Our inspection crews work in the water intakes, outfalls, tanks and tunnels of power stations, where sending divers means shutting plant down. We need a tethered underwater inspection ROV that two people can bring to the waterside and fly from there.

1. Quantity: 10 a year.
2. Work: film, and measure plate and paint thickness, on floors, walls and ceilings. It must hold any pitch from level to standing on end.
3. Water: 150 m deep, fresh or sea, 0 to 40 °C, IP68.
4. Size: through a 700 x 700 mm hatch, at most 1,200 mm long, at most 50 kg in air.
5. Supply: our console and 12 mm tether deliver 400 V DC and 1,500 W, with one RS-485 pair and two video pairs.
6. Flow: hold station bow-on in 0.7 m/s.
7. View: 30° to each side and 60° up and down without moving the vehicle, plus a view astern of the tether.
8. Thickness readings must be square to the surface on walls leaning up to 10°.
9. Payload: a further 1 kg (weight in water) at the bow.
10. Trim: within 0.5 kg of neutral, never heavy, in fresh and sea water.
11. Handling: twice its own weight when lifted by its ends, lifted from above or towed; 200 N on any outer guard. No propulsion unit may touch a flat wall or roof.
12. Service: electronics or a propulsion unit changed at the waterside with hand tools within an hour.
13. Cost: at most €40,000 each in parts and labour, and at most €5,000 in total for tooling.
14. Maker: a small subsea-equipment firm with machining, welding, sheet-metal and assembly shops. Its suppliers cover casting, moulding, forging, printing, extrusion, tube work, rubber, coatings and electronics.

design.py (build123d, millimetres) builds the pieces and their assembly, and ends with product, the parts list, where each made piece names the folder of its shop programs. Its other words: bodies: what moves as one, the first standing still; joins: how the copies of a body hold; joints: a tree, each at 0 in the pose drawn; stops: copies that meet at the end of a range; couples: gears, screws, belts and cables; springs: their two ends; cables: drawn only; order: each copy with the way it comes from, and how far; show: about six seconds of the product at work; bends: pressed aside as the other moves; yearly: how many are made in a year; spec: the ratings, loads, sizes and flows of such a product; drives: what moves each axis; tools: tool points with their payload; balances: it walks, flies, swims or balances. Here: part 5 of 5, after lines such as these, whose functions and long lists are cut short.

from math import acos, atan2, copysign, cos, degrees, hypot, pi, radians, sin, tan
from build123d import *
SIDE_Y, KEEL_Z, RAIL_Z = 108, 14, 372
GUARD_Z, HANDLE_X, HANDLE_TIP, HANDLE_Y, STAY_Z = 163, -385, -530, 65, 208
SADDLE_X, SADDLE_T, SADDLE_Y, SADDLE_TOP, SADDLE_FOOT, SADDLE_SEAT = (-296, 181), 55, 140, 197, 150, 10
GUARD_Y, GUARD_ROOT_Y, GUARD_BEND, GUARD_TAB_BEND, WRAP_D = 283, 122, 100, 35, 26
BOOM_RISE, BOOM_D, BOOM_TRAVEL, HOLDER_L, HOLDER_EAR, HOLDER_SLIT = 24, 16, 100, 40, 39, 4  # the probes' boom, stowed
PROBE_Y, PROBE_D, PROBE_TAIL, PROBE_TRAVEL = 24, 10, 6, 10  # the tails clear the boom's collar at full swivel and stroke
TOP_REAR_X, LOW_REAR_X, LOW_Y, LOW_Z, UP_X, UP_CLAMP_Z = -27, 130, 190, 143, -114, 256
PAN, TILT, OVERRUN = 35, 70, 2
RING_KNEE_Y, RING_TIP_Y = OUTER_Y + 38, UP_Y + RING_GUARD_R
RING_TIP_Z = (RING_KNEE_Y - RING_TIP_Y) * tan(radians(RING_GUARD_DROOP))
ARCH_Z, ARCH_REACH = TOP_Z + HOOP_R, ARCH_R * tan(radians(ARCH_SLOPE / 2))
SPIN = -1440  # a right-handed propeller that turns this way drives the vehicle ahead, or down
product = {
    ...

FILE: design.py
    "show": [
        {"light": True, "move": {"top propeller": SPIN, "port propeller": SPIN, "starboard propeller": -SPIN, "pan": PAN, "probe boom": BOOM_TRAVEL}, "seconds": 1.5, "steady": True},
        {"move": {"port upright propeller": SPIN, "starboard upright propeller": -SPIN, "tilt": -TILT / 2, "pan": -PAN}, "seconds": 1.5, "steady": True},
        {"move": {"tunnel propeller": SPIN, "tilt": TILT, "pan": 0}, "seconds": 1.5, "steady": True},
        {"move": {"top propeller": 1.5 * SPIN, "port propeller": 1.5 * SPIN, "starboard propeller": -1.5 * SPIN, "tilt": 0, "probe head.tilt": 10, "plate probe": PROBE_TRAVEL - 1, "paint probe": PROBE_TRAVEL - 1}, "seconds": 1},
        {"move": {"top propeller": SPIN, "port propeller": SPIN, "starboard propeller": -SPIN, "probe head.tilt": 0, "plate probe": 0, "paint probe": 0}, "seconds": 0.8},
    ],
    "spec": {"grams": 44000, "depth_m": 150, "volts": 400, "watts": 1500, "ip": 68, "use": "underwater, fresh and sea water", "celsius": [0, 40],
             # Twice its weight on the handles, the arch or the bridle, and a hand on each guard
             "loads": [{"on": "Handle-1", "newtons": 460, "way": [0, 0, 1], "at": [HANDLE_TIP, 0, RAIL_Z]}, {"on": "Cross bar-4", "newtons": 460, "way": [0, 0, 1]},
                       {"on": "Arch-1", "newtons": 920, "way": [0, 0, 1], "at": [0, 0, ARCH_Z]}, {"on": "Bridle eye-1", "newtons": 460, "way": [1, 0, 0]},
                       {"on": "Side guard-1", "newtons": 200, "way": [0, 0, 1], "at": [SADDLE_X[1], -GUARD_Y, GUARD_Z]},
                       {"on": "Ring guard-1", "newtons": 200, "way": [0, 0, -1], "at": [UP_X, -RING_TIP_Y, RAIL_Z + RING_TIP_Z]}]},
}
